**Background**

A drives supplier sells servo motors online and through distributors to machine builders. It needs an AC servo motor for feed axes, driving a screw, pulley or reducer directly. Motors ship singly. Most returns come from dirty connectors and from replacements that need setting up on the machine.

**Goals**

- 850 W: 5.39 N m continuous at 1500 rpm, 13.8 N m peak, 3000 rpm at most.
- 20-bit serial position feedback; a replacement runs without set-up.
- Smooth running at creep feed.
- Rotor inertia at most 16 kg cm².
- Shaft load 490 N radially at the middle of the shaft end, and 98 N axially either way; 20,000 h bearing life.
- Shaft run-out at most 0.02 mm.
- Connectors arrive clean.
- Works cost at most 190 US dollars, at 40,000 a year.

**Constraints**

- Amplifier: 200 V three-phase, 6.9 A rms continuous, 17 A rms peak; 5 V for the feedback.
- Mounting: 130 mm square flange, 110 h7 pilot 6 mm high, four 9 mm holes on a 145 mm circle.
- Shaft end: 19 h6 × 40 mm, tip 58 mm from the mounting face, 5 × 5 × 25 mm key, M5 end thread. Room for an optional 28 × 45 mm oil seal.
- Connectors: MS3102A18-10P for power and CM10-R10P for feedback, on one side, within 125 mm of the shaft axis with any caps.
- Body at most 155 mm behind the mounting face, and no wider than the flange except at the connectors. Mass at most 6.2 kg.
- IP67 with plugs fitted, shaft opening excepted. Ambient 0 to 40 °C.
- Winding insulation withstands 1500 V to the housing.
- The maker machines, grinds, winds and assembles in house. Its suppliers cover plastics and rubber, castings, forgings, sheet metal, profiles, sintered parts, electronics and surface treatment.

**Design reasoning**

## What the amplifier and the shaft ask for

At the current limits the motor must give 5.39 / 6.9 = 0.78 N m/A continuously and 13.8 / 17 = 0.81 N m/A at peak. At 3000 rpm its voltage must stay below 200 V.

The bearings sit 76 mm apart, centre to centre, and the front one is 53 mm behind the 490 N load. The front bearing carries 490 × 129 / 76 = 832 N, the rear one 342 N.

## Filling a 130 mm square in 155 mm of length

Torque goes with bore² × length at equal magnetic shear, so a wide stator is a short one.

| Choice | Taken | Alternative | Why it loses |
|---|---|---|---|
| Stator outside | 120 mm, 37 mm long; body 141 mm | 100 mm | 53 mm of iron, body 157 mm: 2 mm too long, and 107 sheets against 74 |
| | | 90 mm | 66 mm of iron, body 170 mm: too long |
| Housing | Extruded frame between two cast ends | One die-cast pot | 1.5° of draft over 46.5 mm is 1.2 mm a side, to be turned out of the stator's seat; the casting alloy also conducts heat less well |
| Stator core | Star of teeth inside a yoke ring | One-piece sheet | Coils must go in through narrow slot mouths |
| Feedback | Disc on the motor's shaft | Encoder with its own bearings | Pays for more bearings and a coupling |

The extruded frame, the open winding and the disc on the shaft serve the cost aim. The frame is 129 mm across its screw columns. Its constant section cannot carry a connector seat, so the power connector sits on the rear bracket and the encoder's on the cover, both on one side.

## Forty turns a tooth

Twelve teeth and ten poles allow one coil a tooth, so the coil ends do not cross. Four coils in series make a phase of 160 turns. With a winding factor of 0.93, torque per ampere is 0.98 × the gap's flux density in tesla; peak torque therefore needs 0.83 T. Magnets 3.2 mm thick face the bore across 0.8 mm, of which a glass band takes 0.2 mm. I estimate 0.84 N m/A warm.

- Line voltage at 3000 rpm: 0.84 × 314 / √3 = 152 V. Fifty turns would give 190 V before the winding's own drop.
- Thirty-five turns would give 0.735 × 6.9 = 5.1 N m, short of the rating.
- Each coil holds 37 g of 1 mm wire, or 5.3 m. A phase has 0.46 ohm cold, and the copper loss is 3 × 6.9² × 0.46 = 66 W cold.

Twelve slots and ten poles cog every 6°. The rotor's two sheet packs are alike, with poles 1.5° off the key tab. Turning one over offsets the rows by 3°, half the cogging period.

At 3000 rpm each 8.3 g magnet pulls outward with 32 N. A row of ten puts 324 / 2π = 52 N of tension on 4 mm² of band, or 13 MPa.

## Holding steel in hot aluminium

The stator is 0.1 mm larger than its seat. Heating the frame to 160 °C opens the bore by about 0.39 mm. In service the aluminium outgrows the steel, and the loosest pair loses its grip near 65 °C. A retaining compound must therefore hold the torque: 13.8 / 0.06 = 230 N on 13,900 mm² is 0.02 MPa. It also closes the heat path. The growing frame pulls on it with about 2 MPa at 105 °C; its hold after heat cycles is to be tested.

This fit needs a stator rim within js7, which a punched edge does not hold, so the welded yoke is ground. The shrink opens the frame's ends by about 0.06 mm, and both spigots are turned to suit.

## Bearings that also hold the encoder's gap

The rear 6204 is fixed by a circlip on the shaft and a retainer plate in the bracket. The front 6206 floats on a 120 N wave spring. A 98 N pull leaves 22 N still seating the shaft rearward, with the spring at its drawn 2.8 mm. Another 0.33 mm would use that up, so the tolerances must be added up.

With 98 N pushing inward, the rear bearing sees 218 N axially. Its equivalent load is about 0.56 × 342 + 2 × 218 = 627 N. With a 12.7 kN rating that is about 46,000 h at 3000 rpm, and the front bearing lasts longer.

At the root of the 19 mm end, bending is 490 × 20 mm = 9.8 N m, or 15 MPa. Peak torque adds 10 MPa of shear. Tripled for keyway and fillet, they combine to about 70 MPa, against a fatigue limit near 250 MPa for C45.

## Reading 20 bits without a second set of bearings

One count is 1.2 arc seconds. A track 2 µm off centre at 15 mm radius errs by 28 arc seconds. Two sensors opposite each other on the board, which is drawn bare, cancel this, and the disc is centred while the shaft turns in its own bearings. A chosen shim sets the disc 1.6 mm from the sensors, within 0.1 mm. The board is to store the commutation offset and an error map, so a replacement needs no set-up.

## How the pieces are made

| Pieces | Material | Process |
|---|---|---|
| Front flange | A356 | Gravity die-cast, since its solid 12 mm corners need feeding; turned, drilled |
| Frame | 6063-T6 | Extruded, sawn, bored, tapped |
| Rear bracket, encoder cover | A380 | Die-cast with draft; seats machined |
| Shaft | C45 | Turned, knurled, ground |
| Yoke, tooth and rotor sheets | M400-50A | Stamped in progressive dies |
| Balance plates | Stainless 304 | Stamped |
| Bearing retainer | S355 | Stamped, drilled, zinc-plated |
| Winding insulators | PBT-GF30 V0 | Injection-moulded |
| Slot liners | PET | Die-cut, folded hot |
| Encoder base | PPS-GF40 | Injection-moulded |
| Encoder hub | 6061-T6 | Turned |
| Two boards | FR4 | Etched |
| Connector gaskets | NBR | Die-cut |

A motor takes 228 sheets, 9.1 million a year, which pays for progressive dies. Bearings, magnets, connectors, code disc, O-rings, screws and dust caps are bought. Wire, resin and band are wound or cast in place.

## Leads, sealing and the order of closing

Three AWG 16 leads run from a ring-shaped connection board to the power connector, and an earth lead runs to its own screw in the bracket. They reach 60 mm out of the seat for soldering, then fold behind the board, where nothing turns. A short plugged harness serves the encoder.

O-rings of 1.5 mm lie in rebates 1.15 mm deep, a squeeze of 23%. Flat gaskets seal both connectors.

1. Wind the star, press it into the yoke, solder the board and cast the resin.
2. Drop the stator into the hot frame.
3. Close the rear bracket, already holding its bearing, and solder the leads.
4. Draw in the balanced rotor from the front. The encoder hub's 18 mm flange passes through the 20 mm bearing bore.
5. Fit circlip, spring and front flange.
6. Fit and centre the disc, then add base, board and cover.

The encoder can be reached by removing three cover screws. The bonded stator is not replaceable.

## Check against the brief

| Target | Verdict |
|---|---|
| 850 W, 5.39 N m continuous | To be tested; estimate 5.8 N m at 6.9 A, winding about 115 °C |
| 13.8 N m peak | To be tested; estimate 14.0 N m at 17 A, a thin margin. If magnets run weak, the stack must grow; the body has 14 mm to spare |
| 3000 rpm on 200 V | To be tested; 152 V before the winding's drop |
| 20-bit feedback on 5 V, no set-up | Open: sensors and circuit are not in the model yet; to be designed, then tested |
| Smooth at creep feed | To be tested |
| Inertia 16 kg cm² | Met: about 14 (core 9.8, magnets 2.6, plates 0.6, shaft and rest 1.0) |
| Shaft loads, 20,000 h | Fatigue life met by calculation, about 46,000 h; grease life in the hot rear bearing to be tested |
| Run-out 0.02 mm | Not shown: estimate 0.015 mm, but a Normal-class 6206 alone may give 0.013 × 129 / 76 = 0.022 mm. Class P5 must be ordered, and the run-out tested |
| Body 155 mm, within flange width | Met: 141 mm long; 129.4 mm wide behind the flange |
| Connectors on one side, within 125 mm | Met: 113 mm with cap |
| Mass 6.2 kg | Met: 5.6 kg |
| Flange, shaft end, connector types | Met: 130 mm square, pilot 110 h7 × 6, four 9 mm holes on 145; 19 h6 × 40, tip at 58, key 5 × 5 × 25, M5; MS3102A18-10P, CM10-R10P |
| Room for a 28 × 45 mm oil seal | Met: the seat is 8 mm deep and takes the common 8 mm wide seal. A 4 mm seat would make the body 4 mm shorter, but take only a narrow seal. The bore's H8 and the neck's h11 are still to be specified |
| IP67; 0 to 40 °C | To be tested |
| 1500 V | To be tested; liners stand 2.5 mm beyond the iron |
| Clean connectors | Both capped; to be tested in shipping |
| 190 dollars at 40,000 a year | Not costed; to be priced before release |

Four weak spots stay open. Grinding the yoke adds a costly step, and choosing shims and centring discs takes time on every motor; the costing must show whether both can stay. The hot stator relies on its bond, as yet unproven. The air at the encoder board reaches about 90 °C, only 15 K below the harness plug's limit; the board's parts must be chosen for it.

design.py (build123d, millimetres) builds the pieces and their assembly, and ends with product, the parts list, where each made piece names the folder of its shop programs. Its other words: bodies: what moves as one, the first standing still; joins: how the copies of a body hold; joints: a tree, each at 0 in the pose drawn; flexible: thin and springy; cables: drawn only; order: each copy with the way it comes from, and how far; show: about six seconds of the product at work; stands: false if it is held, hung or bolted down; mounted: what a wall, door or bench holds; part_of: the larger machine; in_place: wound, tied or threaded where it sits; carries: the load of its use; yearly: how many are made in a year; spec: the ratings, loads, sizes and flows of such a product; drives: what moves each axis; tolerances: datums, sizes and fits that matter, by piece. Part 1 of 2:

FILE: design.py
"""AC servo motor, 850 W, 200 V, 130 mm flange, with a 20-bit serial encoder.

The motor's own frame: Z runs backward along the shaft from the mounting face, X points to the receptacles.
"""
import functools
import math

from build123d import *

# ---- Castings
STOCK = 0.5  # left on faces that are machined
DRAFT, FINE_DRAFT, CORE_DRAFT = 1.5, 1, 2  # degrees
TAP_DRILL = {2.5: 2.05, 3: 2.5, 4: 3.3, 5: 4.2}
PITCH = {2.5: 0.45, 3: 0.5, 4: 0.7, 5: 0.8}
CLEARANCE = {2.5: 2.9, 3: 3.4, 4: 4.5, 5: 5.5}
DRILL_POINT = 140
LEAD_IN = 0.5

# ---- Front flange: the usual 130 mm servo flange, with a 110 h7 pilot and four M8 bolts on a 145 circle
FLANGE, FLANGE_T, FLANGE_CORNER, FLANGE_EDGE = 130, 12, 22.5, 0.3
PILOT_D, PILOT_IN, PILOT_H = 110, 100, 6
BOLT_CIRCLE, BOLT_HOLE = 145, 9
FLANGE_STOCK, BOLT_CORE, TIE_CORE = 1, 7, 4
EDGE_BREAK = 0.4  # on the cut edges that the fitter's hand meets
JACK_THREAD, JACK_ANGLE = 4, 7.5
BOSS_D, RECESS_FLOOR = 66, 4
RECESS_RIB_W, RECESS_RIB_FRONT = 7, -3
SEAL_SEAT_D, SEAL_SEAT_FLOOR = 45, 2  # for an optional oil seal, 8 wide
SHAFT_HOLE = 29
NOTCH_W, NOTCH_DEPTH, NOTCH_DRAFT = 12.4, 8, 3
FLANGE_FLOOR, FRONT_HUB_D, FLANGE_ROOM_D = 7.5, 71, 114
GUSSET_W, GUSSET_D, GUSSET_TOP = 3, 82, 18

# ---- Frame
FRAME_FRONT, FRAME_REAR, BARREL_D = 22.5, 69, 128
FRAME_L = FRAME_REAR - FRAME_FRONT
COLUMN_AT, COLUMN_H, COLUMN_ROOT = 32.5, 64.5, 45
RIB_W, RIB_PITCH, RIB_EDGE, FLUTE_DEPTH = 1.5, 5, 0.5, 1.2
COLUMN_W = 2 * RIB_PITCH + RIB_W
TIE_AT = (59.5, 33.5)  # the housing screw of one side
TIE_THREAD, TIE_LENGTH, TIE_TAP, TIE_DRILL = 5, 25, 15, 17.5  # lengths; one screw serves both ends
FRAME_BORE, FRONT_REGISTER, SPIGOT_L, SPIGOT_EASE, REGISTER_EASE = 120, 119, 3.75, 0.3, 0.2
SWELL = 0.06  # the shrunk-in stator opens both registers by this; the spigots are cut to that size, and fit within 0.05
FRONT_SPIGOT, REAR_SPIGOT = FRONT_REGISTER + SWELL, FRAME_BORE + SWELL
O_RING_D, O_RING_CORD, REBATE_D, REBATE_DEPTH = 120, 1.5, 124, 1.15

# ---- Rear bracket, measured from its joint face
BRACKET_L, PLATE_T, LUG_T, BAR_W = 36, 4, 10, 45
BRACKET_REAR = FRAME_REAR + BRACKET_L
DRUM_D, DRUM_EDGE, DRUM_ROOT, SEAT_BLEND = 118, 2, 3.5, 3
FIN_PITCH, FIN_T, FIN_END, FIN_CIRCLE = 6, 2.6, 32.5, 127.4
FIN_PLACES = [FIN_PITCH * k for k in range(-6, 5)]
BRACKET_ROOM_D, BRACKET_FLOOR, REAR_HUB_D, HUB_SHORT = 113, 31.5, 53, 0.2
WEB_W, WEB_FRONT, INNER_BOSS_D = 3, 23, 8
SHOULDER_BORE, COVER_SEAT_D, COVER_SEAT_DEPTH, COVER_REBATE_D = 40, 69.2, 2, 73
HUB_SCREW_R, HUB_BOSS_SHORT, RETAINER_TAP, RETAINER_DRILL = 29, 1, 11, 13.5  # retainer and encoder screws
THREE_WAYS, BETWEEN_WAYS = (60, 180, 300), (0, 120, 240)
EARTH_R, EARTH_ANGLE, EARTH_FACE = 44, -28, 23
EARTH_TAP, EARTH_DRILL, COVER_TAP, COVER_DRILL, BASE_TAP, BASE_DRILL = 7, 9.5, 8, 10.5, 7, 9
COVER_BOSS_FRONT = 22.5
LUG_POCKET_D, LUG_POCKET_L, LUG_POCKET_AT = 3.2, 7, (53.8, 35)

# ---- Power receptacle MS3102A18-10P (MIL-DTL-5015 shell 18, 1 1/8-18 UNEF) and its seat
POWER_AT, POWER_SEAT_X, POWER_SQUARE, POWER_CORNER, POWER_HOLES = 18, 80.5, 35, 3, 27
POWER_FLANGE_T, POWER_SHELL_D, POWER_SHELL_L = 3.1, 28.6, 19
POWER_ROOM, POWER_BOSS = 29, 6.4
POWER_WINDOW, POWER_BARREL_D, POWER_BARREL_L, POWER_CUP_L = 26, 24, 8, 6
POWER_PIN_D, POWER_PIN_PITCH, POWER_TAP, POWER_DRILL = 2.4, 7.2, 7, 9
POWER_CAP_D, POWER_CAP_L, POWER_CAP_EDGE, POWER_CAP_CROWN, POWER_CAP_PIP = 31, 27.5, 7.5, 2.5, 1.5

# ---- Encoder cover, measured from the bracket's rear face
COVER_L, COVER_D, COVER_EDGE, COVER_WALL, COVER_TOP = 36, 74, 1.5, 3.5, 2.5  # walls
COVER_SPIGOT_D, COVER_SPIGOT_L = 69, 1.8  # it carries the O-ring
GROUND_AT, GROUND_FACE, GROUND_BOSS_D, GROUND_TAP, GROUND_DRILL, GROUND_ANGLE = (-2, 17), 26.5, 6.5, 5.5, 7, 45  # frame ground
EAR_R, EAR_T, EAR_MARGIN, EAR_W, EAR_CORNER = 47, 13, 5, 15, 4
EAR_POCKET, EAR_POCKET_R, EAR_POCKET_ANGLES = (10, 5, 10), 40, (57, 180, 303)  # length, width, depth

# ---- Encoder receptacle CM10-R10P and its seat
SIGNAL_AT, SIGNAL_SIDE, SIGNAL_SEAT_X, SIGNAL_SQUARE, SIGNAL_CORNER, SIGNAL_HOLES = 23.5, 17, 41, 22, 1.5, 16.5
SIGNAL_FLANGE_T, SIGNAL_SHELL_D, SIGNAL_SHELL_L = 2, 15.5, 7
SIGNAL_WINDOW, SIGNAL_BARREL_D, SIGNAL_BARREL_L, SIGNAL_CUP_L = 13, 12, 9, 4
SIGNAL_PIN_D, SIGNAL_PIN_PITCH, SIGNAL_TAP, SIGNAL_DRILL = 1, 2.6, 4.6, 5.6
SIGNAL_CAP_D, SIGNAL_CAP_L, SIGNAL_CAP_EDGE, SIGNAL_CAP_CROWN, SIGNAL_CAP_PIP = 17.5, 11, 3.5, 1.5, 1

# ---- Gaskets and labels
THIN_GASKET, SQUEEZE, CAP_STRETCH = 0.5, 0.2, 0.022
LABEL_T = 0.2
RATING_LABEL, RATING_LABEL_AT = (21, 36.5, 2), 43.5  # width, length, corner
WARNING_LABEL, WARNING_LABEL_AT = (19, 42, 0.5), 45.5

# ---- Bearings: bore, outside, width, the inner ring's outside, ball
FRONT_BEARING, FRONT_BEARING_AT = (30, 62, 16, 40.2, 9.5), 7  # 6206
REAR_BEARING, REAR_BEARING_AT = (20, 47, 14, 28.6), 84  # 6204
SEAT_TIGHT = 0.01  # k5
SPRING_D, SPRING_IN, SPRING_T, SPRING_HIGH, SPRING_FREE = 61.6, 52.3, 0.7, 2.8, 4.6  # fitted and free height
CIRCLIP_T, CIRCLIP_GROOVE, CIRCLIP_SLOT = 1.2, 19, 1.3  # DIN 471 20 x 1.2
RETAINER_D, RETAINER_IN, RETAINER_T = 69, 41, 4

# ---- Stator: a star of teeth, wound from outside while its slots are open, and a yoke ring round it
SLOTS, SHEET, SHEETS = 12, 0.5, 74
STACK_L = SHEET * SHEETS
STACK_FRONT = FRAME_FRONT + SPIGOT_L + 0.25  # leaves 1.75 before the rear spigot, for a stack that is up to 1.2 over height
STACK_REAR = STACK_FRONT + STACK_L
HALF_SLOT = 180 / SLOTS
STATOR_TIGHT, STATOR_BORE = 0.1, 84  # shrunk in and bonded
TOOTH_W, TOOTH_NECK, SLOT_BACK, TOOTH_END, TOOTH_TIGHT, SLOT_CORNER = 11, 44, 52.5, 54.5, 0.02, 0.5
BRIDGE_T, BRIDGE_L = 0.5, 3.5  # from shoe to shoe
WELD_GROOVE_D, TOOTH_GROOVE_D = 3, 2
LINER_T, LINER_BEND, LINER_PROUD, LINER_PLAY, LINER_TUCK = 0.25, 0.3, 2.5, 0.1, 3.5  # 2.5 or more of creepage from wire to iron
INSULATOR_T, SADDLE_EDGE, CHEEK_T, CHEEK_IN, INNER_CHEEK_H = 3.5, 1, 1.5, 42.3, 9.5
OUTER_CHEEK, OUTER_CHEEK_AT, PEG = (10, 12.5), 52.1, (1.1, 3.6, 2.5)  # width, height; thickness, width, length
TURNS, WIRE_D = 40, 1
COIL_IN, COIL_OUT, COIL_GAP = 44.3, 51.95, 0.6  # the flyer's wire passes between two coils
COIL_END_R, COIL_END_L = 51.3, 15.5  # the two wire ends
RESIN_D, RESIN_L = 110, OUTER_CHEEK[1]  # beyond each end of the stack
RESIN_WINDOW = 8  # pads of the silicone potting cuff bear on the outer cheeks; these stay bare, and so does the insulator's gate
BOARD_T, RING_BOARD_D, RING_BOARD_IN, COIL_END_HOLE = 1.6, 109.6, 76, 1.4
RING_BOARD_AT = STACK_REAR + OUTER_CHEEK[1]
LEAD_R, LEAD_HOLE, LEAD_D = 42.5, 1.8, 1.9  # AWG 16
LEAD_ANGLES = {"U": HALF_SLOT / 2, "V": -HALF_SLOT / 2, "W": 3 * HALF_SLOT / 2}
BIGHT_R, BIGHT_TURN, BIGHT_LEVELS, BIGHT_END = 46, 7, {"W": 84.5, "U": 87, "V": 89.5}, 55  # the leads' slack in the drum

# ---- Rotor: two like packs back to back; the poles stand half the skew off the key, so turning one pack over skews the rows
POLES, ROW_SKEW, ROW_SHEETS, CORE_FRONT = 10, 3, 40, 25.75
ROW_L = SHEET * ROW_SHEETS
CORE_MIDDLE, CORE_REAR = CORE_FRONT + ROW_L, CORE_FRONT + 2 * ROW_L
CORE_D, CORE_BORE, CORE_TIGHT, POLE_RIB_W, POLE_RIB_H = 76, 32, 0.05, 2.4, 0.8
TAB_W, TAB_H, TAB_PLAY, CORE_KEYWAY_DEPTH = 3, 1.2, 0.05, 1.5
INTERLOCK_D, INTERLOCK_H, INTERLOCK_TIGHT, INTERLOCK_R, INTERLOCK_HOLE = 3, 0.25, 0.02, 26, 3.2
MAGNET_D, MAGNET_W, MAGNET_EDGE, BAND_T = 82.4, 21, 1.3, 0.2
BALANCE_D, BALANCE_IN, BALANCE_T = 79, 32.2, 1  # bonded to the packs

SHAFT_TIP, END_D, END_L, NECK_D, END_FILLET = -58, 19, 40, 28, 1
KEY_W, KEY_L, KEYWAY_DEPTH, KEY_TIGHT = 5, 25, 3, 0.02  # keyway P9
END_THREAD, END_TAP, END_DRILL = 5, 12, 15
COLLAR_D, WAIST_D, STUB_D, STUB_FROM, STUB_END, STUB_TIGHT = 36, 25, 10, 101, 112, 0.025
STUB_THREAD, STUB_TAP, STUB_DRILL, STUB_RELIEF = 4, 9.5, 12, 9.6
CORE_SEAT_FROM, CORE_SEAT_TO = CORE_FRONT - BALANCE_T, CORE_REAR + BALANCE_T + 2
SHAFT_ROOT = 0.4
SHAFT_TRUE = 0.01  # position of the four seats, which are ground in one holding and gauged from the axis through both bearing seats

# ---- Encoder
HUB_D, HUB_BORE_L, HUB_WEB, HUB_POCKET_D = 16, 11.5, 2, 8
HUB_FLANGE_D, HUB_FLANGE_T, HUB_L = 18, 2, 15.5  # it passes through the rear bearing and the circlip
SHIM = (16, 10, 0.5)  # DIN 988; chosen from 0.1 to 1 thick, it sets the disc 1.6 from the sensors within 0.1
HUB_AT = STUB_FROM + SHIM[2]
DISC_D, DISC_IN, DISC_T, DISC_PLAY, TRACK_R = 34, 12, 1, 0.2, 15  # the play is the room for centring its track
BASE_AT = BRACKET_REAR - COVER_SEAT_DEPTH
BASE_H, BASE_D, BASE_WALL, BASE_PILOT_L, BASE_PLAY, BASE_EAR_W = 17.5, 46, 2, 2, 0.35, 7.6
CRUSH_RIBS, CRUSH_RIB_D, CRUSH_RIB_TIGHT = 6, 1, 0.08  # they centre the pilot, whatever its moulded size
POST_R, POST_D, POST_ANGLES, POST_PILOT, POST_PILOT_L = 23.5, 5, (30, 150, 280), 1.85, 6.5
ENCODER_BOARD_D, BOARD_SCREW_HOLE = 55, 2.5
DOWEL_D, DOWEL_L, DOWEL_POST_D, DOWEL_ANGLES, DOWEL_HOLE, DOWEL_SLOT = 2, 2.2, 3, (90, 240), 2.05, 2.6  # they place the board
ENCODER_BOARD_AT = BASE_AT + BASE_H
SOCKET_X, SOCKET, PLUG, PLUG_TIGHT, SOCKET_FLOOR, SOCKET_PITCH = -17, (5, 14, 6.6), (3.6, 11, 6.4), 0.06, 2, 2  # JST PH
HARNESS_D, HARNESS_ARCH, HARNESS_LEVEL, HARNESS_STEP = 0.9, 136, 133, 1.5

# ---- Screws: head diameter, head height, key or recess
CAP_HEADS = {3: (5.5, 3, 2.5), 4: (7, 4, 3), 5: (8.5, 5, 4)}
PAN_HEADS = {2.2: (4.2, 1.8, 2), 2.5: (5, 2.1, 2.7), 3: (5.6, 2.4, 3), 4: (8, 3.1, 4.4)}
SPRING_WASHERS = {3: (5.6, 1), 4: (7, 1.2), 5: (8.8, 1.6)}  # DIN 7980: outside, thickness
PLAIN_WASHER = (7, 3.2, 0.5)  # ISO 7089 M3
LUG_PALM, LUG_PALM_T, LUG_REACH, LUG_TUBE = 8, 1.6, 14, 4.2  # earth terminal
TAG_RING, TAG_HOLE, TAG_T, TAG_W, TAG_REACH, TAG_EYE = 5.5, 3.2, 0.3, 3, 10.5, 1.4  # solder tag

ON_FLOOR = (Align.CENTER, Align.CENTER, Align.MIN)


def slope(angle):
    return math.tan(math.radians(angle))


def polar(radius, angle):
    return radius * math.cos(math.radians(angle)), radius * math.sin(math.radians(angle))


def turn(corner, angle):
    """A corner (x, y) or (x, y, radius) turned about the axis."""
    c, s = polar(1, angle)
    return (corner[0] * c - corner[1] * s, corner[0] * s + corner[1] * c, *corner[2:])


def square(side):
    return [(x * side / 2, y * side / 2) for x, y in ((1, 1), (-1, 1), (-1, -1), (1, -1))]


def outline(*corners):
    """A face through corners (x, y), or (x, y, radius) where it is rounded."""
    if sum(a[0] * b[1] - a[1] * b[0] for a, b in zip(corners, corners[1:] + corners[:1])) < 0:
        corners = corners[::-1]
    face = Face(Wire.make_polygon([c[:2] for c in corners]))
    for x, y, *radius in corners:
        if radius:
            face = face.fillet_2d(radius[0], [face.vertices().sort_by_distance((x, y, 0))[0]])
    return face


def section(*corners):
    """Half a section to revolve about Z: corners (radius, z) or (radius, z, rounding)."""
    return Plane.XZ * outline(*corners)


def pad(x0, x1, y0, y1, radius, z):
    """A rectangle with rounded corners at height z."""
    return Pos(0, 0, z) * outline((x0, y0, radius), (x1, y0, radius), (x1, y1, radius), (x0, y1, radius))


def tapped_hole(thread, tapped, drilled):
    """The section of a blind tapped hole that goes down from z = 0."""
    core = TAP_DRILL[thread] / 2
    return section((0, 0), (thread / 2, 0), (thread / 2, -tapped), (core, -tapped), (core, -drilled), (0, -drilled - core / slope(DRILL_POINT / 2)))


def tapped_holes(places, thread, tapped, drilled):
    """Blind tapped holes to subtract, one going down from each place."""
    hole = Solid.revolve(tapped_hole(thread, tapped, drilled), 360, Axis.Z)
    return [place * hole for place in places]


def cored_holes(places, thread, height):
    """Tapered pins of the die, from the stock under z = 0 upward, for screw holes that are drilled out."""
    r = (CLEARANCE[thread] - STOCK) / 2
    pin = Solid.make_cone(r, r - (height + STOCK) * slope(CORE_DRAFT), height + STOCK)
    return [Pos(x, y, -STOCK) * pin for x, y in places]


def ring_of(count, shape, start=0):
    return [Rot(0, 0, start + 360 * k / count) * shape for k in range(count)]


FLIP = Rot(180, 0, 0)
TIES = [turn(TIE_AT, 90 * k) for k in range(4)]
BOLTS = [polar(BOLT_CIRCLE / 2, 45 + 90 * k) for k in range(4)]
JACKS = [polar(BOLT_CIRCLE / 2, 45 + JACK_ANGLE + 90 * k) for k in range(4)]
EARS = [polar(EAR_R, a) for a in THREE_WAYS]
RETAINER_SCREWS = [polar(HUB_SCREW_R, a) for a in THREE_WAYS]
BASE_SCREWS = [polar(HUB_SCREW_R, a) for a in BETWEEN_WAYS]
POSTS = [polar(POST_R, a) for a in POST_ANGLES]
EARTH = polar(EARTH_R, EARTH_ANGLE)
DOWELS, DOWEL_LINE = [polar(POST_R, a) for a in DOWEL_ANGLES], sum(DOWEL_ANGLES) / 2 - 90
INTERLOCKS = [polar(INTERLOCK_R, a) for a in THREE_WAYS]
TOOTH_GROOVES = [polar(TOOTH_END + TOOTH_GROOVE_D / 6, 2 * HALF_SLOT * k) for k in range(SLOTS)]
WELD_GROOVES = [polar(FRAME_BORE / 2 + WELD_GROOVE_D / 6, 30 + 60 * k) for k in range(6)]
COIL_ENDS = [polar(COIL_END_R, HALF_SLOT * (k + 0.5)) for k in range(2 * SLOTS)]
POWER_SEAT = Location(Plane((POWER_SEAT_X, 0, POWER_AT), x_dir=(0, 1, 0), z_dir=(1, 0, 0)))
SIGNAL_SEAT = Location(Plane((SIGNAL_SEAT_X, SIGNAL_SIDE, SIGNAL_AT), x_dir=(0, 1, 0), z_dir=(1, 0, 0)))
SHAFT_GROOVES = [(CIRCLIP_GROOVE, REAR_BEARING_AT + REAR_BEARING[2]), (STUB_RELIEF, STUB_FROM)]
SPRING_SEAT = FRONT_BEARING_AT - SPRING_HIGH
REAR_SHOULDER = REAR_BEARING_AT + REAR_BEARING[2] - FRAME_REAR
REAR_HUB_FACE = REAR_BEARING_AT - FRAME_REAR + HUB_SHORT
HUB_BOSS_FACE = REAR_HUB_FACE + HUB_BOSS_SHORT


# ---------------------------------------------------------------- housing

def flange_notches():
    """The four notches that take the front screws, open to the flange's sides."""
    x, y, r = *TIE_AT, NOTCH_W / 2
    with BuildPart() as notch:
        with BuildSketch(Plane.XY.offset(-FLANGE_STOCK)):
            with Locations((x + r, y)):
                SlotCenterToCenter(2 * r, 2 * r)
        extrude(amount=NOTCH_DEPTH + FLANGE_STOCK, taper=NOTCH_DRAFT)
    return ring_of(4, notch.part)


def flange_cores():
    """Tapered pins for the bolt holes and the housing screws."""
    with BuildPart() as pins:
        with Locations(*[(x, y, NOTCH_DEPTH) for x, y in TIES]):
            Cone(TIE_CORE / 2 - (FRAME_FRONT - NOTCH_DEPTH) * slope(CORE_DRAFT), TIE_CORE / 2, FRAME_FRONT + FLANGE_STOCK - NOTCH_DEPTH, align=ON_FLOOR)
        with Locations(*[(x, y, -FLANGE_STOCK) for x, y in BOLTS]):
            Cone(BOLT_CORE / 2 - FLANGE_T * slope(CORE_DRAFT), BOLT_CORE / 2, FLANGE_T + FLANGE_STOCK, align=ON_FLOOR)
    return pins.part


@functools.cache
def flange_casting():
    """The front flange as it leaves the gravity die; it parts at the mounting face's stock."""
    out, core = slope(DRAFT), slope(CORE_DRAFT)
    front, joint, end = -PILOT_H - FLANGE_STOCK, FRAME_FRONT + FLANGE_STOCK, FRAME_FRONT + SPIGOT_L + FLANGE_STOCK
    pilot, spigot, room, hub = PILOT_D / 2 + FLANGE_STOCK, FRONT_REGISTER / 2 + FLANGE_STOCK, FLANGE_ROOM_D / 2, FRONT_HUB_D / 2
    bore, seal, hole, deep = FRONT_BEARING[1] / 2 - FLANGE_STOCK, SEAL_SEAT_D / 2 - FLANGE_STOCK, SHAFT_HOLE / 2 - FLANGE_STOCK, RECESS_FLOOR + PILOT_H
    with BuildPart() as casting:
        with BuildSketch(Plane.XY.offset(-FLANGE_STOCK)):
            RectangleRounded(FLANGE + 2 * FLANGE_STOCK * out, FLANGE + 2 * FLANGE_STOCK * out, FLANGE_CORNER)
        extrude(amount=FLANGE_T + FLANGE_STOCK, taper=DRAFT)
        fillet(casting.edges().group_by(Axis.Z)[-1], FLANGE_EDGE)
        for y in (COLUMN_AT, -COLUMN_AT):  # pads that carry the frame's columns
            half = COLUMN_W / 2 + FRAME_FRONT * out
            column = extrude(pad(COLUMN_ROOT, FLANGE / 2, y - half, y + half, 1, 0), amount=joint, taper=DRAFT, mode=Mode.PRIVATE)
            add(ring_of(4, column))
        revolve(section((0, front), (pilot, front), (pilot + PILOT_H * out, -FLANGE_STOCK, 1.5), (BARREL_D / 2 + joint * out, -FLANGE_STOCK), (BARREL_D / 2, joint),
                        (spigot + SPIGOT_L * out, joint, 1.5), (spigot, end), (0, end)), Axis.Z)  # pilot, collar and spigot
        revolve(section((BOSS_D / 2, front), (PILOT_IN / 2, front), (PILOT_IN / 2 - deep * core, RECESS_FLOOR, 1.5), (BOSS_D / 2 + deep * core, RECESS_FLOOR, 1.5)),
                Axis.Z, mode=Mode.SUBTRACT)  # recess inside the pilot
        revolve(section((0, front), (seal, front), (seal - 0.2, SEAL_SEAT_FLOOR - FLANGE_STOCK, 1.5), (hole, SEAL_SEAT_FLOOR - FLANGE_STOCK), (hole - 0.2, SPRING_SEAT + FLANGE_STOCK),
                        (bore - FRONT_BEARING[2] * core, SPRING_SEAT + FLANGE_STOCK, 1.5), (bore, FRAME_FRONT), (hub, FRAME_FRONT, 0.8), (hub + 0.55, FLANGE_FLOOR, 1.5),
                        (room - 0.7, FLANGE_FLOOR, 2), (room, end), (0, end)), Axis.Z, mode=Mode.SUBTRACT)  # bearing hub and room for the coil ends
        rib = extrude(pad(BOSS_D / 2 - 1, PILOT_IN / 2 + 2, -RECESS_RIB_W / 2, RECESS_RIB_W / 2, 0.5, RECESS_FLOOR + 0.5),
                      amount=RECESS_RIB_FRONT - RECESS_FLOOR - 0.5, taper=CORE_DRAFT, mode=Mode.PRIVATE)
        add(ring_of(3, rib, THREE_WAYS[0]))
        gusset = extrude(pad(hub - 1, GUSSET_D / 2, -GUSSET_W / 2, GUSSET_W / 2, 1, FLANGE_FLOOR - 0.5),
                         amount=GUSSET_TOP - FLANGE_FLOOR + 0.5, taper=CORE_DRAFT, mode=Mode.PRIVATE)
        add(ring_of(6, gusset, 30))
        add(flange_notches(), mode=Mode.SUBTRACT)
        add(flange_cores(), mode=Mode.SUBTRACT)
    return casting.part


def make_front_flange():
    far, front, end = FLANGE, -PILOT_H, FRAME_FRONT + SPIGOT_L
    pilot, spigot, bore, seal = PILOT_D / 2, FRONT_SPIGOT / 2, FRONT_BEARING[1] / 2, SEAL_SEAT_D / 2
    with BuildPart() as flange:
        add(flange_casting())
        revolve(section((far, 0), (pilot, 0), (pilot, front + LEAD_IN), (pilot - LEAD_IN, front), (seal + LEAD_IN, front), (seal, front + LEAD_IN),
                        (seal, SEAL_SEAT_FLOOR), (SHAFT_HOLE / 2, SEAL_SEAT_FLOOR), (SHAFT_HOLE / 2, SPRING_SEAT), (bore, SPRING_SEAT),
                        (bore, FRAME_FRONT - LEAD_IN), (bore + 2 * LEAD_IN, FRAME_FRONT + LEAD_IN), (0, FRAME_FRONT + LEAD_IN), (0, front - 2), (far, front - 2)),
                Axis.Z, mode=Mode.SUBTRACT)  # mounting face, pilot, seal seat and bearing bore
        revolve(section((far, FRAME_FRONT), (spigot, FRAME_FRONT), (spigot, end - SPIGOT_EASE), (spigot - SPIGOT_EASE, end), (0, end), (0, end + 2), (far, end + 2)),
                Axis.Z, mode=Mode.SUBTRACT)  # joint face and spigot
        for places, d in ((BOLTS, BOLT_HOLE), (JACKS, JACK_THREAD)):
            with Locations(*places):
                Cylinder(d / 2, FLANGE_T + 1, align=ON_FLOOR, mode=Mode.SUBTRACT)
        with Locations(*TIES):
            Cylinder(CLEARANCE[TIE_THREAD] / 2, FRAME_FRONT, align=ON_FLOOR, mode=Mode.SUBTRACT)
        face = flange.faces().filter_by(Plane.XY).sort_by_distance((FLANGE / 2, 0, 0))[0]
        back = flange.faces().filter_by(Plane.XY).filter_by_position(Axis.Z, FLANGE_T - 0.1, FLANGE_T + 0.1)
        mouths = [e for e in face.edges() + back.edges() if e.is_closed and e.radius < BOLT_HOLE]
        chamfer([*face.outer_wire().edges(), *mouths], EDGE_BREAK)  # outline, notches and holes
        boss, ring = BOSS_D / 2 - EDGE_BREAK, PILOT_IN / 2 + EDGE_BREAK
        revolve(section((boss, front), (ring, front), (ring - 1, front + 1), (boss + 1, front + 1)), Axis.Z, mode=Mode.SUBTRACT)  # both rims of the recess
    return flange.part


@functools.cache
def frame_section():
    """The outside of the extrusion: a barrel with a fluted screw column and three fins on each side."""
    flute_w = RIB_PITCH - RIB_W
    flute_r = (flute_w**2 / 4 + FLUTE_DEPTH**2) / (2 * FLUTE_DEPTH)
    with BuildSketch() as side:
        with Locations((COLUMN_ROOT, COLUMN_AT)):
            Rectangle(COLUMN_H - COLUMN_ROOT, COLUMN_W, align=(Align.MIN, Align.CENTER))
        with Locations(*[(COLUMN_H - FLUTE_DEPTH + flute_r, COLUMN_AT + k * RIB_PITCH / 2) for k in (-1, 1)]):
            Circle(flute_r, mode=Mode.SUBTRACT)
        with Locations(*[(COLUMN_ROOT, -COLUMN_AT + k * RIB_PITCH) for k in (-1, 0, 1)]):
            Rectangle(COLUMN_H - COLUMN_ROOT, RIB_W, align=(Align.MIN, Align.CENTER))
        fillet(side.vertices().group_by(Axis.X)[-1], RIB_EDGE)
    with BuildSketch() as profile:
        Circle(BARREL_D / 2)
        add(ring_of(4, side.sketch))
        fillet([v for v in profile.vertices() if abs(math.hypot(v.X, v.Y) - BARREL_D / 2) < 1e-4 and abs(v.Y) > 1], RIB_EDGE)
    return profile.sketch


def make_frame():
    bore, register, rebate, shoulder, ease = FRAME_BORE / 2, FRONT_REGISTER / 2, REBATE_D / 2, STACK_FRONT - FRAME_FRONT, REGISTER_EASE
    with BuildPart() as frame:
        extrude(frame_section(), amount=FRAME_L)
        revolve(section((0, 0), (rebate, 0), (rebate, REBATE_DEPTH), (register + ease, REBATE_DEPTH), (register, REBATE_DEPTH + ease), (register, shoulder),
                        (bore, shoulder), (bore, FRAME_L - REBATE_DEPTH - ease), (bore + ease, FRAME_L - REBATE_DEPTH), (rebate, FRAME_L - REBATE_DEPTH),
                        (rebate, FRAME_L), (0, FRAME_L)), Axis.Z, mode=Mode.SUBTRACT)  # stator seat, registers and O-ring rebates
        ends = [Pos(x, y, FRAME_L) for x, y in TIES] + [Pos(x, y, 0) * FLIP for x, y in TIES]
        add(tapped_holes(ends, TIE_THREAD, TIE_TAP, TIE_DRILL), mode=Mode.SUBTRACT)
    return frame.part


def bracket_room():
    """The drum's hollow, before hub, webs and bosses stand in it."""
    room, start = BRACKET_ROOM_D / 2, -SPIGOT_L - STOCK
    return section((0, start), (room, start), (room - (BRACKET_FLOOR - start) * slope(CORE_DRAFT), BRACKET_FLOOR, 1), (0, BRACKET_FLOOR))


def power_window():
    """The way for the leads, from the seat into the drum: a cross between the four screw bosses."""
    wall, boss = POWER_ROOM / 2, (POWER_HOLES - POWER_BOSS) / 2
    corners = [turn(c, 90 * k) for k in range(4) for c in ((wall, boss, 1), (boss, boss, 3), (boss, wall, 1))]
    with BuildPart() as window:
        extrude(Pos(0, 0, STOCK) * outline(*corners), amount=BRACKET_ROOM_D / 2 - POWER_SEAT_X - 5, taper=CORE_DRAFT)
    return POWER_SEAT * window.part


def lug_pockets():
    """They core the lugs out from the joint face."""
    pin = Solid.make_cone(LUG_POCKET_D / 2, LUG_POCKET_D / 2 - LUG_POCKET_L * slope(CORE_DRAFT), LUG_POCKET_L + STOCK)
    return ring_of(4, Pos(*LUG_POCKET_AT, -STOCK) * pin)


def seat_blends():
    """The rounds between the sides of the power seat and the drum."""
    with BuildPart() as blend:
        for z in (PLATE_T, FIN_END):
            drum = DRUM_D / 2 - (z - PLATE_T) * slope(DRAFT) - 0.02
            side = POWER_SQUARE / 2 + (POWER_AT - z) * slope(FINE_DRAFT) - 0.02
            y = side + SEAT_BLEND
            x = math.sqrt((drum + SEAT_BLEND) ** 2 - y**2)
            with BuildSketch(Plane.XY.offset(z)):
                add(outline((x, y), (x, side - 1), polar(drum - 1, math.degrees(math.asin(side / drum))), polar(drum - 1, math.degrees(math.atan2(y, x)))))
                with Locations((x, y)):
                    Circle(SEAT_BLEND, mode=Mode.SUBTRACT)
        loft(ruled=True)
        mirror(about=Plane.XZ)
    return blend.part


@functools.cache
def bracket_casting():
    """The rear bracket as it leaves the die; it parts at the back of its front plate."""
    out, fine, core = slope(DRAFT), slope(FINE_DRAFT), slope(CORE_DRAFT)
    start, back, drum, spigot, top = -SPIGOT_L - STOCK, BRACKET_L + STOCK, DRUM_D / 2, FRAME_BORE / 2 + STOCK, COLUMN_H + PLATE_T * out
    seat, floor, rebate, ledge = COVER_SEAT_D / 2 - STOCK, BRACKET_L - COVER_SEAT_DEPTH + STOCK, COVER_REBATE_D / 2 - STOCK, back - REBATE_DEPTH
    bore, hub, half = REAR_BEARING[1] / 2 - STOCK, REAR_HUB_D / 2, POWER_SQUARE / 2
    with BuildPart() as inside:
        revolve(section((0, REAR_HUB_FACE - STOCK), (hub, REAR_HUB_FACE - STOCK), (hub + 0.6, BRACKET_FLOOR, 1.5), (hub + 3, BRACKET_FLOOR),
                        (hub + 3, BRACKET_FLOOR + 1), (0, BRACKET_FLOOR + 1)), Axis.Z)
        for places, front in ((RETAINER_SCREWS + BASE_SCREWS, HUB_BOSS_FACE), (EARS, COVER_BOSS_FRONT), ([EARTH], EARTH_FACE - STOCK)):
            with Locations(*[(x, y, front) for x, y in places]):
                Cone(INNER_BOSS_D / 2, INNER_BOSS_D / 2 + (BRACKET_FLOOR + 1 - front) * core, BRACKET_FLOOR + 1 - front, align=ON_FLOOR)
        web = extrude(pad(hub, drum - 2, -WEB_W / 2, WEB_W / 2, 0.5, BRACKET_FLOOR + 1), amount=WEB_FRONT - BRACKET_FLOOR - 1, taper=CORE_DRAFT, mode=Mode.PRIVATE)
        add(ring_of(6, web)[1:])
    with BuildPart() as casting:
        revolve(section((0, start), (spigot, start), (spigot + SPIGOT_L * out, -STOCK, 0.6), (BARREL_D / 2, -STOCK), (BARREL_D / 2 + PLATE_T * out, PLATE_T),
                        (drum, PLATE_T, DRUM_ROOT), (drum - (BRACKET_L - PLATE_T) * out, back, DRUM_EDGE + STOCK), (0, back)), Axis.Z)
        for y, width in ((0, BAR_W), (COLUMN_AT, COLUMN_W), (-COLUMN_AT, COLUMN_W)):  # bar, lug and pad of each side
            bar = extrude(pad(COLUMN_ROOT, top, y - width / 2, y + width / 2, 0.8, PLATE_T), amount=-PLATE_T - STOCK, taper=DRAFT, mode=Mode.PRIVATE)
            add(ring_of(4, bar))
        lug = extrude(pad(COLUMN_ROOT - 4, top, COLUMN_AT - COLUMN_W / 2, COLUMN_AT + COLUMN_W / 2, 0.8, PLATE_T), amount=LUG_T - PLATE_T, taper=DRAFT, mode=Mode.PRIVATE)
        add(ring_of(4, lug))
        fins = []
        for y in FIN_PLACES:
            tip = math.sqrt((FIN_CIRCLE / 2) ** 2 - (abs(y) + FIN_T / 4) ** 2)
            fin = extrude(pad(tip - 12, tip, y - FIN_T / 2, y + FIN_T / 2, 1, PLATE_T), amount=FIN_END - PLATE_T, taper=FINE_DRAFT, mode=Mode.PRIVATE)
            fins += ring_of(4, fin)[0 if y < -half - FIN_T else 1:]  # the seat takes the place of most on its side
        add(fins)
        wide, narrow = half + POWER_SQUARE * fine / 2, half - POWER_SQUARE * fine / 2
        block = outline((-wide + 0.1, POWER_AT - half, POWER_CORNER), (wide - 0.1, POWER_AT - half, POWER_CORNER), (wide, PLATE_T),
                        (narrow, POWER_AT + half, POWER_CORNER), (-narrow, POWER_AT + half, POWER_CORNER), (-wide, PLATE_T))
        extrude(Plane.YZ.offset(COLUMN_ROOT) * block, amount=POWER_SEAT_X + STOCK - COLUMN_ROOT)
        add(seat_blends())
        revolve(bracket_room(), Axis.Z, mode=Mode.SUBTRACT)
        add(inside.part)
        revolve(section((0, start), (bore, start), (bore, REAR_HUB_FACE - STOCK), (bore - REAR_BEARING[2] * core, REAR_SHOULDER - STOCK, 0.8),
                        (SHOULDER_BORE / 2 - STOCK, REAR_SHOULDER - STOCK), (SHOULDER_BORE / 2 - STOCK - 0.3, floor), (seat - 0.1, floor, 0.6), (seat, ledge),
                        (rebate - 0.1, ledge, 0.6), (rebate, back), (0, back)),
                Axis.Z, mode=Mode.SUBTRACT)  # cored bearing bore and cover seat
        add([power_window(), *cored_holes(TIES, TIE_THREAD, LUG_T), *lug_pockets()], mode=Mode.SUBTRACT)
    return casting.part


def make_rear_bracket():
    far, spigot, bore, seat, floor = FLANGE, REAR_SPIGOT / 2, REAR_BEARING[1] / 2, COVER_SEAT_D / 2, BRACKET_L - COVER_SEAT_DEPTH
    rebate, ledge, ease = COVER_REBATE_D / 2, BRACKET_L - REBATE_DEPTH, REGISTER_EASE
    with BuildPart() as bracket:
        add(bracket_casting())
        revolve(section((far, 0), (spigot, 0), (spigot, SPIGOT_EASE - SPIGOT_L), (spigot - SPIGOT_EASE, -SPIGOT_L), (HUB_SCREW_R, -SPIGOT_L), (HUB_SCREW_R, REAR_HUB_FACE),
                        (bore + LEAD_IN, REAR_HUB_FACE), (bore, REAR_HUB_FACE + LEAD_IN), (bore, REAR_SHOULDER), (SHOULDER_BORE / 2, REAR_SHOULDER),
                        (SHOULDER_BORE / 2, floor - LEAD_IN), (SHOULDER_BORE / 2 + LEAD_IN, floor), (seat, floor), (seat, ledge), (rebate, ledge),
                        (rebate, BRACKET_L - ease), (rebate + ease, BRACKET_L), (far, BRACKET_L), (far, BRACKET_L + 2), (0, BRACKET_L + 2), (0, -SPIGOT_L - 2), (far, -SPIGOT_L - 2)),
                Axis.Z, mode=Mode.SUBTRACT)  # joint face, spigot, bearing seat, and the cover's seat with its O-ring rebate
        with Locations(POWER_SEAT):
            Box(2 * POWER_SQUARE, 2 * POWER_SQUARE, 2, align=ON_FLOOR, mode=Mode.SUBTRACT)
        with Locations((*EARTH, EARTH_FACE - 2)):  # spot face
            Cylinder(INNER_BOSS_D / 2 + 1, 2, align=ON_FLOOR, mode=Mode.SUBTRACT)
        with Locations(*TIES):
            Cylinder(CLEARANCE[TIE_THREAD] / 2, BRACKET_L, align=ON_FLOOR, mode=Mode.SUBTRACT)
        add(tapped_holes([Pos(x, y, HUB_BOSS_FACE) * FLIP for x, y in RETAINER_SCREWS], 4, RETAINER_TAP, RETAINER_DRILL), mode=Mode.SUBTRACT)
        add(tapped_holes([Pos(x, y, BRACKET_L) for x, y in EARS], 4, COVER_TAP, COVER_DRILL), mode=Mode.SUBTRACT)
        add(tapped_holes([Pos(x, y, floor) for x, y in BASE_SCREWS], 3, BASE_TAP, BASE_DRILL), mode=Mode.SUBTRACT)
        add(tapped_holes([Pos(*EARTH, EARTH_FACE) * FLIP], 4, EARTH_TAP, EARTH_DRILL), mode=Mode.SUBTRACT)
        add(tapped_holes([POWER_SEAT * Pos(*at) for at in square(POWER_HOLES)], 3, POWER_TAP, POWER_DRILL), mode=Mode.SUBTRACT)
    return bracket.part


def cover_room():
    room, start, top = COVER_D / 2 - COVER_WALL, -COVER_SPIGOT_L - STOCK, COVER_L - COVER_TOP
    return section((0, start), (room, start), (room - (top - start) * slope(DRAFT), top, 1), (0, top))


def signal_window():
    deep = SIGNAL_SEAT_X - COVER_D / 4
    return SIGNAL_SEAT * section((0, 2), (SIGNAL_WINDOW / 2 + 2 * slope(DRAFT), 2), (SIGNAL_WINDOW / 2 - deep * slope(DRAFT), -deep), (0, -deep))


def ear_pockets():
    """They core the ears out from the joint face."""
    length, width, depth = EAR_POCKET
    with BuildPart() as pocket:
        with BuildSketch(Plane.XY.offset(-STOCK)):
            with Locations((EAR_POCKET_R, 0)):
                SlotOverall(length, width, rotation=90)
        extrude(amount=depth + STOCK, taper=NOTCH_DRAFT)
        fillet(pocket.edges().group_by(Axis.Z)[-1], 1)
    return [Rot(0, 0, a) * pocket.part for a in EAR_POCKET_ANGLES]


@functools.cache
def cover_casting():
    """The encoder cover as it leaves the die; it parts under its ears."""
    out, fine, r, half, start = slope(DRAFT), slope(FINE_DRAFT), COVER_D / 2, SIGNAL_SQUARE / 2, -COVER_SPIGOT_L - STOCK
    with BuildPart() as seat:
        grown, front = half + SIGNAL_SQUARE * fine, SIGNAL_AT - half
        extrude(pad(COVER_D / 8, SIGNAL_SEAT_X + STOCK + SIGNAL_SQUARE * fine, SIGNAL_SIDE - grown, SIGNAL_SIDE + grown, 0.6, front - 1),
                amount=SIGNAL_SQUARE + 1, taper=FINE_DRAFT)
        extrude(section((0, 0), (2 * SIGNAL_SEAT_X, 0), (2 * SIGNAL_SEAT_X, front + SIGNAL_SEAT_X * fine), (0, front - SIGNAL_SEAT_X * fine)),
                amount=COVER_D, both=True, mode=Mode.SUBTRACT)  # a slide forms its underside
    with BuildPart() as casting:
        spigot = COVER_SPIGOT_D / 2 + STOCK
        revolve(section((0, start), (spigot - 0.1, start), (spigot, -STOCK, 0.6), (r, -STOCK), (r - COVER_L * out, COVER_L, COVER_EDGE), (0, COVER_L)), Axis.Z)
        x, y = EARS[0]
        for side in (1, -1):
            extrude(pad(x + EAR_MARGIN - EAR_W, x + EAR_MARGIN, *sorted((side * r / 2, side * (y + EAR_MARGIN))), EAR_CORNER, -STOCK), amount=EAR_T + STOCK, taper=DRAFT)
        extrude(pad(-EAR_R - EAR_MARGIN, -r / 2, -EAR_W / 2, EAR_W / 2, EAR_CORNER, -STOCK), amount=EAR_T + STOCK, taper=DRAFT)
        add(seat.part)
        revolve(cover_room(), Axis.Z, mode=Mode.SUBTRACT)
        boss = COVER_L - COVER_TOP + STOCK - GROUND_FACE
        with Locations((*GROUND_AT, GROUND_FACE - STOCK)):
            Cone(GROUND_BOSS_D / 2, GROUND_BOSS_D / 2 + boss * slope(CORE_DRAFT), boss, align=ON_FLOOR)
        revolve(signal_window(), Axis(SIGNAL_SEAT.position, (1, 0, 0)), mode=Mode.SUBTRACT)
        add(cored_holes(EARS, 4, EAR_T) + ear_pockets(), mode=Mode.SUBTRACT)
    return casting.part


def make_encoder_cover():
    spigot, ease = COVER_SPIGOT_D / 2, SPIGOT_EASE
    with BuildPart() as cover:
        add(cover_casting())
        revolve(section((COVER_D, 0), (spigot, 0), (spigot, ease - COVER_SPIGOT_L), (spigot - ease, -COVER_SPIGOT_L), (0, -COVER_SPIGOT_L),
                        (0, -COVER_SPIGOT_L - 2), (COVER_D, -COVER_SPIGOT_L - 2)), Axis.Z, mode=Mode.SUBTRACT)
        with Locations(SIGNAL_SEAT):
            Box(SIGNAL_SQUARE + 4, SIGNAL_SQUARE + 4, 2, align=ON_FLOOR, mode=Mode.SUBTRACT)
        with Locations(*EARS):
            Cylinder(CLEARANCE[4] / 2, EAR_T, align=ON_FLOOR, mode=Mode.SUBTRACT)
        add(tapped_holes([SIGNAL_SEAT * Pos(*at) for at in square(SIGNAL_HOLES)], 2.5, SIGNAL_TAP, SIGNAL_DRILL), mode=Mode.SUBTRACT)
        with Locations((*GROUND_AT, GROUND_FACE - 2)):  # spot face
            Cylinder(GROUND_BOSS_D, 2, align=ON_FLOOR, mode=Mode.SUBTRACT)
        add(tapped_holes([Pos(*GROUND_AT, GROUND_FACE) * FLIP], 3, GROUND_TAP, GROUND_DRILL), mode=Mode.SUBTRACT)
    return cover.part


def flat_ring(outside, inside, thickness, holes=(), hole_d=0):
    with BuildPart() as ring:
        with BuildSketch():
            Circle(outside / 2)
            Circle(inside / 2, mode=Mode.SUBTRACT)
            if holes:
                with Locations(*holes):
                    Circle(hole_d / 2, mode=Mode.SUBTRACT)
        extrude(amount=thickness)
    return ring.part


def make_bearing_retainer():
    return flat_ring(RETAINER_D, RETAINER_IN, RETAINER_T, RETAINER_SCREWS, CLEARANCE[4])


def square_gasket(side, corner, window, holes, thread):
    with BuildPart() as gasket:
        with BuildSketch():
            RectangleRounded(side, side, corner)
            Circle(window / 2, mode=Mode.SUBTRACT)
            with Locations(*square(holes)):
                Circle(CLEARANCE[thread] / 2, mode=Mode.SUBTRACT)
        extrude(amount=THIN_GASKET)
    return gasket.part


def make_power_gasket():
    return square_gasket(POWER_SQUARE, POWER_CORNER, POWER_WINDOW, POWER_HOLES, 3)


def make_signal_gasket():
    return square_gasket(SIGNAL_SQUARE, SIGNAL_CORNER, SIGNAL_WINDOW, SIGNAL_HOLES, 2.5)


def label(width, length, corner):
    """A film that lies on the barrel; its origin is the middle of its underside, its length runs along Y."""
    r = BARREL_D / 2
    with BuildPart() as film:
        with BuildSketch(Plane.XZ):
            with Locations((0, -r)):
                Circle(r + LABEL_T)
                Circle(r, mode=Mode.SUBTRACT)
        extrude(amount=length, both=True)
        with BuildSketch(Plane.XY.offset(-2)):
            RectangleRounded(2 * r * math.sin(width / 2 / r), length, corner)
        extrude(amount=4, mode=Mode.INTERSECT)
    return film.part


def make_rating_label():
    return label(*RATING_LABEL)


def make_warning_label():
    return label(*WARNING_LABEL)


# ---------------------------------------------------------------- stator

def in_slot(x, y):
    """A point given along and across a tooth, seen from the middle of the slot beside it."""
    return turn((x, y), -HALF_SLOT)


def mirrored(half):
    """Corners below the X axis, then their twins above it."""
    return [*half, *[(x, -y, *r) for x, y, *r in half[::-1]]]


def round_stator(corners, start):
    return [turn(corner, start + 2 * HALF_SLOT * k) for k in range(SLOTS) for corner in corners]


def star_corners():
    """The outline of the twelve teeth, slot by slot: tooth end, neck and bridge."""
    half = [(*in_slot(TOOTH_END, TOOTH_W / 2), SLOT_CORNER), (*in_slot(TOOTH_NECK, TOOTH_W / 2), SLOT_CORNER), (STATOR_BORE / 2 + BRIDGE_T, -BRIDGE_L / 2)]
    return round_stator(mirrored(half), HALF_SLOT)


def yoke_corners():
    """The inside of the yoke, with a notch for each tooth."""
    flank = (TOOTH_W - TOOTH_TIGHT) / 2
    notch = mirrored([(SLOT_BACK, -flank, 0.3), (TOOTH_END - TOOTH_TIGHT, -flank, 0.3)])
    return round_stator([*notch, (SLOT_BACK, SLOT_BACK * slope(HALF_SLOT))], 0)


@functools.cache
def make_stator_lamination():
    with BuildPart() as lamination:
        with BuildSketch():
            Circle((FRAME_BORE + STATOR_TIGHT) / 2)
            add(outline(*yoke_corners()), mode=Mode.SUBTRACT)
            with Locations(*WELD_GROOVES):
                Circle(WELD_GROOVE_D / 2, mode=Mode.SUBTRACT)
        extrude(amount=SHEET)
    return lamination.part


@functools.cache
def make_tooth_lamination():
    with BuildPart() as lamination:
        with BuildSketch():
            add(outline(*star_corners()))
            Circle(STATOR_BORE / 2, mode=Mode.SUBTRACT)
            with Locations(*TOOTH_GROOVES):
                Circle(TOOTH_GROOVE_D / 2, mode=Mode.SUBTRACT)
        extrude(amount=SHEET)
    return lamination.part


def liner_corners(inset):
    """The liner's line, inset from its outside. It lines floor and flanks; its flaps fold over the coils and tuck in between them."""
    radius, cosine, lean = LINER_BEND + LINER_T - inset, math.cos(math.radians(HALF_SLOT)), slope(HALF_SLOT)
    flank, back, lane = TOOTH_W / 2 + inset, SLOT_BACK - LINER_PLAY - inset, LINER_PLAY / 2 + inset
    return mirrored([(SLOT_BACK / cosine - LINER_TUCK, -lane), (back / cosine - lane * lean, -lane, radius), (*in_slot(back, flank), radius),
                     (*in_slot(TOOTH_NECK + inset / cosine - inset * lean, flank), radius)])


@functools.cache
def make_slot_liner():
    with BuildPart() as liner:
        extrude(outline(*liner_corners(0), *liner_corners(LINER_T)[::-1]), amount=STACK_L / 2 + LINER_PROUD, both=True)
    return liner.part


@functools.cache
def make_stator_insulator():
    """A ring over the shoes, with a saddle and a cheek for each tooth; it lies on the star at z = 0, and passes through the yoke with it."""
    lean, (width, height), (thick, wide, long) = INNER_CHEEK_H * slope(FINE_DRAFT), OUTER_CHEEK, PEG
    with BuildPart() as tooth:
        saddle = outline((-TOOTH_W / 2, 0), (TOOTH_W / 2, 0), (TOOTH_W / 2, INSULATOR_T, SADDLE_EDGE), (-TOOTH_W / 2, INSULATOR_T, SADDLE_EDGE))
        extrude(Plane.YZ.offset(CHEEK_IN + CHEEK_T / 3) * saddle, amount=SLOT_BACK - LINER_PLAY - CHEEK_IN - CHEEK_T / 3)
        extrude(pad(OUTER_CHEEK_AT, OUTER_CHEEK_AT + CHEEK_T, -width / 2, width / 2, 0.5, 0), amount=height, taper=FINE_DRAFT)
    with BuildPart() as insulator:
        revolve(section((CHEEK_IN, 0), (CHEEK_IN + CHEEK_T, 0), (CHEEK_IN + CHEEK_T - lean, INNER_CHEEK_H), (CHEEK_IN + lean, INNER_CHEEK_H)), Axis.Z)
        add(ring_of(SLOTS, tooth.part))
        floor = STATOR_BORE / 2 + BRIDGE_T + LINER_PLAY
        peg = extrude(pad(floor, floor + thick, -wide / 2, wide / 2, 0.3, 0), amount=-long, taper=CORE_DRAFT, mode=Mode.PRIVATE)  # between bridge and liner
        add(ring_of(3, peg, HALF_SLOT))
    return insulator.part

@functools.cache
def coil_bundle():
    """The outside of one winding: it grows toward the yoke, as the slot does."""
    with BuildPart() as bundle:
        for x in (COIL_IN, COIL_OUT):
            half = x * slope(HALF_SLOT) - COIL_GAP
            build = half - TOOTH_W / 2 - LINER_T
            with BuildSketch(Plane.YZ.offset(x)):
                RectangleRounded(2 * half, STACK_L + 2 * (INSULATOR_T + build), build + SADDLE_EDGE)
        loft(ruled=True)
        with Locations(*[(*polar(COIL_END_R, side * HALF_SLOT / 2), STACK_L / 2 + INSULATOR_T + 1) for side in (1, -1)]):
            Cylinder(WIRE_D / 2, COIL_END_L - INSULATOR_T - 1, align=ON_FLOOR)
    return bundle.part


def make_coil():
    with BuildPart() as coil:
        add(coil_bundle())
        with BuildSketch(Plane.YZ):
            RectangleRounded(TOOTH_W + 2 * LINER_T, STACK_L + 2 * INSULATOR_T, SADDLE_EDGE)
        extrude(amount=SLOT_BACK, mode=Mode.SUBTRACT)
    return coil.part


def make_stator_resin():
    """Fills the slots and covers both coil ends; its origin is the stack's middle."""
    with BuildPart() as resin:
        with BuildSketch():
            Circle(RESIN_D / 2)
            Circle(STATOR_BORE / 2, mode=Mode.SUBTRACT)
        extrude(amount=STACK_L / 2 + RESIN_L, both=True)
        with BuildSketch():  # the iron
            Circle(FRAME_BORE / 2)
            RegularPolygon(COIL_OUT - 2 * LINER_T, SLOTS, major_radius=False, rotation=HALF_SLOT, mode=Mode.SUBTRACT)
            add(outline(*star_corners()))
        extrude(amount=STACK_L / 2, both=True, mode=Mode.SUBTRACT)
        with PolarLocations(OUTER_CHEEK_AT + CHEEK_T / 2, SLOTS):
            Box(RESIN_WINDOW, RESIN_WINDOW, STACK_L + 2 * RESIN_L, align=(Align.MIN, Align.CENTER, Align.CENTER), mode=Mode.SUBTRACT)
        add([place * Pos(0, 0, STACK_L / 2) * make_stator_insulator() for place in (Pos(), FLIP)], mode=Mode.SUBTRACT)
        add(ring_of(SLOTS, make_slot_liner(), HALF_SLOT), mode=Mode.SUBTRACT)
        add(ring_of(SLOTS, coil_bundle()), mode=Mode.SUBTRACT)
    return resin.part


def make_connection_board():
    with BuildPart() as board:
        add(flat_ring(RING_BOARD_D, RING_BOARD_IN, BOARD_T, COIL_ENDS, COIL_END_HOLE))
        with Locations(*[polar(LEAD_R, a) for a in LEAD_ANGLES.values()]):
            Hole(LEAD_HOLE / 2)
    return board.part


# ---------------------------------------------------------------- rotor

def shaft_corners():
    """The shaft's outside from its tip to its rear end: (radius, z), or (radius, z, rounding)."""
    end, neck, front, collar = END_D / 2, NECK_D / 2, (FRONT_BEARING[0] + SEAT_TIGHT) / 2, COLLAR_D / 2
    core, waist, rear, stub = (CORE_BORE + CORE_TIGHT) / 2, WAIST_D / 2, (REAR_BEARING[0] + SEAT_TIGHT) / 2, (STUB_D + STUB_TIGHT) / 2
    step, shoulder, c = SHAFT_TIP + END_L, FRONT_BEARING_AT + FRONT_BEARING[2], LEAD_IN
    return [(end - c, SHAFT_TIP), (end, SHAFT_TIP + c), (end, step, END_FILLET), (neck - c, step), (neck, step + c), (neck, FRONT_BEARING_AT - 2), (front, FRONT_BEARING_AT - 1),
            (front, shoulder, SHAFT_ROOT), (collar, shoulder), (collar, CORE_SEAT_FROM), (core, CORE_SEAT_FROM), (core, CORE_SEAT_TO - 1.5), (core - c, CORE_SEAT_TO),
            (waist, CORE_SEAT_TO, END_FILLET), (waist, REAR_BEARING_AT), (rear, REAR_BEARING_AT, SHAFT_ROOT), (rear, STUB_FROM - c), (rear - c, STUB_FROM),
            (stub, STUB_FROM), (stub, STUB_END - c), (stub - c, STUB_END)]


def make_shaft():
    with BuildPart() as shaft:
        revolve(section((0, SHAFT_TIP), *shaft_corners(), (0, STUB_END)), Axis.Z)
        for d, z in SHAFT_GROOVES:  # for the circlip, and a relief under the shim
            revolve(section((d / 2, z), (WAIST_D / 2, z), (WAIST_D / 2, z + CIRCLIP_SLOT), (d / 2, z + CIRCLIP_SLOT)), Axis.Z, mode=Mode.SUBTRACT)
        with BuildSketch(Plane.YZ.offset(CORE_BORE / 2 - CORE_KEYWAY_DEPTH)):  # clocks the rotor packs
            with Locations((0, CORE_REAR)):
                SlotCenterToCenter(4 * ROW_L, TAB_W + TAB_PLAY, rotation=90)
        extrude(amount=KEY_W, mode=Mode.SUBTRACT)
        with BuildSketch(Plane.YZ.offset(END_D / 2 - KEYWAY_DEPTH)):
            with Locations((0, SHAFT_TIP)):
                SlotCenterToCenter(2 * KEY_L, KEY_W - KEY_TIGHT, rotation=90)
        extrude(amount=KEY_W, mode=Mode.SUBTRACT)
        add(tapped_holes([Pos(0, 0, SHAFT_TIP) * FLIP], END_THREAD, END_TAP, END_DRILL), mode=Mode.SUBTRACT)
        add(tapped_holes([Pos(0, 0, STUB_END)], STUB_THREAD, STUB_TAP, STUB_DRILL), mode=Mode.SUBTRACT)
    return shaft.part


def make_rotor_lamination():
    with BuildPart() as lamination:
        with BuildSketch():
            Circle(CORE_D / 2)
            with PolarLocations(CORE_D / 2, POLES, start_angle=180 / POLES + ROW_SKEW / 2):  # ribs that place the magnets
                RectangleRounded(2 * POLE_RIB_H, POLE_RIB_W, 0.3)
            Circle(CORE_BORE / 2, mode=Mode.SUBTRACT)
            with Locations((CORE_BORE / 2, 0)):  # tab for the shaft's keyway
                RectangleRounded(2 * TAB_H, TAB_W, 0.3)
        extrude(amount=SHEET)
        with Locations(*INTERLOCKS):  # half-sheared pegs, which the die presses into the pits of the next sheet
            Cylinder((INTERLOCK_D + INTERLOCK_TIGHT) / 2, SHEET + INTERLOCK_H, align=ON_FLOOR)
            Cylinder(INTERLOCK_D / 2, INTERLOCK_H, align=ON_FLOOR, mode=Mode.SUBTRACT)
    return lamination.part


def make_balance_plate():  # its holes take the pegs of the pack's last sheet
    return flat_ring(BALANCE_D, BALANCE_IN, BALANCE_T, INTERLOCKS, INTERLOCK_HOLE)


def make_magnet():  # crowned, for a sine-shaped field
    y = MAGNET_W / 2
    x = math.sqrt((CORE_D / 2) ** 2 - y**2)
    with BuildPart() as magnet:
        with BuildSketch():
            with BuildLine():
                ThreePointArc((x, -y), (CORE_D / 2, 0), (x, y))
                Line((x, y), (x + MAGNET_EDGE, y))
                ThreePointArc((x + MAGNET_EDGE, y), (MAGNET_D / 2, 0), (x + MAGNET_EDGE, -y))
                Line((x + MAGNET_EDGE, -y), (x, -y))
            make_face()
        extrude(amount=ROW_L, dir=(0, 0, 1))
    return magnet.part


def make_magnet_band():
    return flat_ring(MAGNET_D + 2 * BAND_T, MAGNET_D, 2 * ROW_L)


# ---------------------------------------------------------------- encoder

def hub_corners():
    """The hub's outside, from its front end to its rear end."""
    r, spigot = HUB_D / 2, (DISC_IN - DISC_PLAY) / 2
    return [(r - 0.3, 0), (r, 0.3), (r, HUB_L - HUB_FLANGE_T, SHAFT_ROOT), (HUB_FLANGE_D / 2, HUB_L - HUB_FLANGE_T), (HUB_FLANGE_D / 2, HUB_L),
            (spigot, HUB_L), (spigot, HUB_L + DISC_T - 0.3), (spigot - 0.3, HUB_L + DISC_T)]


def make_encoder_hub():
    bore, floor = STUB_D / 2, HUB_BORE_L + HUB_WEB
    with BuildPart() as hub:
        revolve(section(*hub_corners(), (HUB_POCKET_D / 2, HUB_L + DISC_T), (HUB_POCKET_D / 2, floor), (CLEARANCE[4] / 2, floor), (CLEARANCE[4] / 2, HUB_BORE_L),
                        (bore, HUB_BORE_L), (bore, LEAD_IN), (bore + LEAD_IN, 0)), Axis.Z)
    return hub.part


def make_code_disc():
    return flat_ring(DISC_D, DISC_IN, DISC_T)
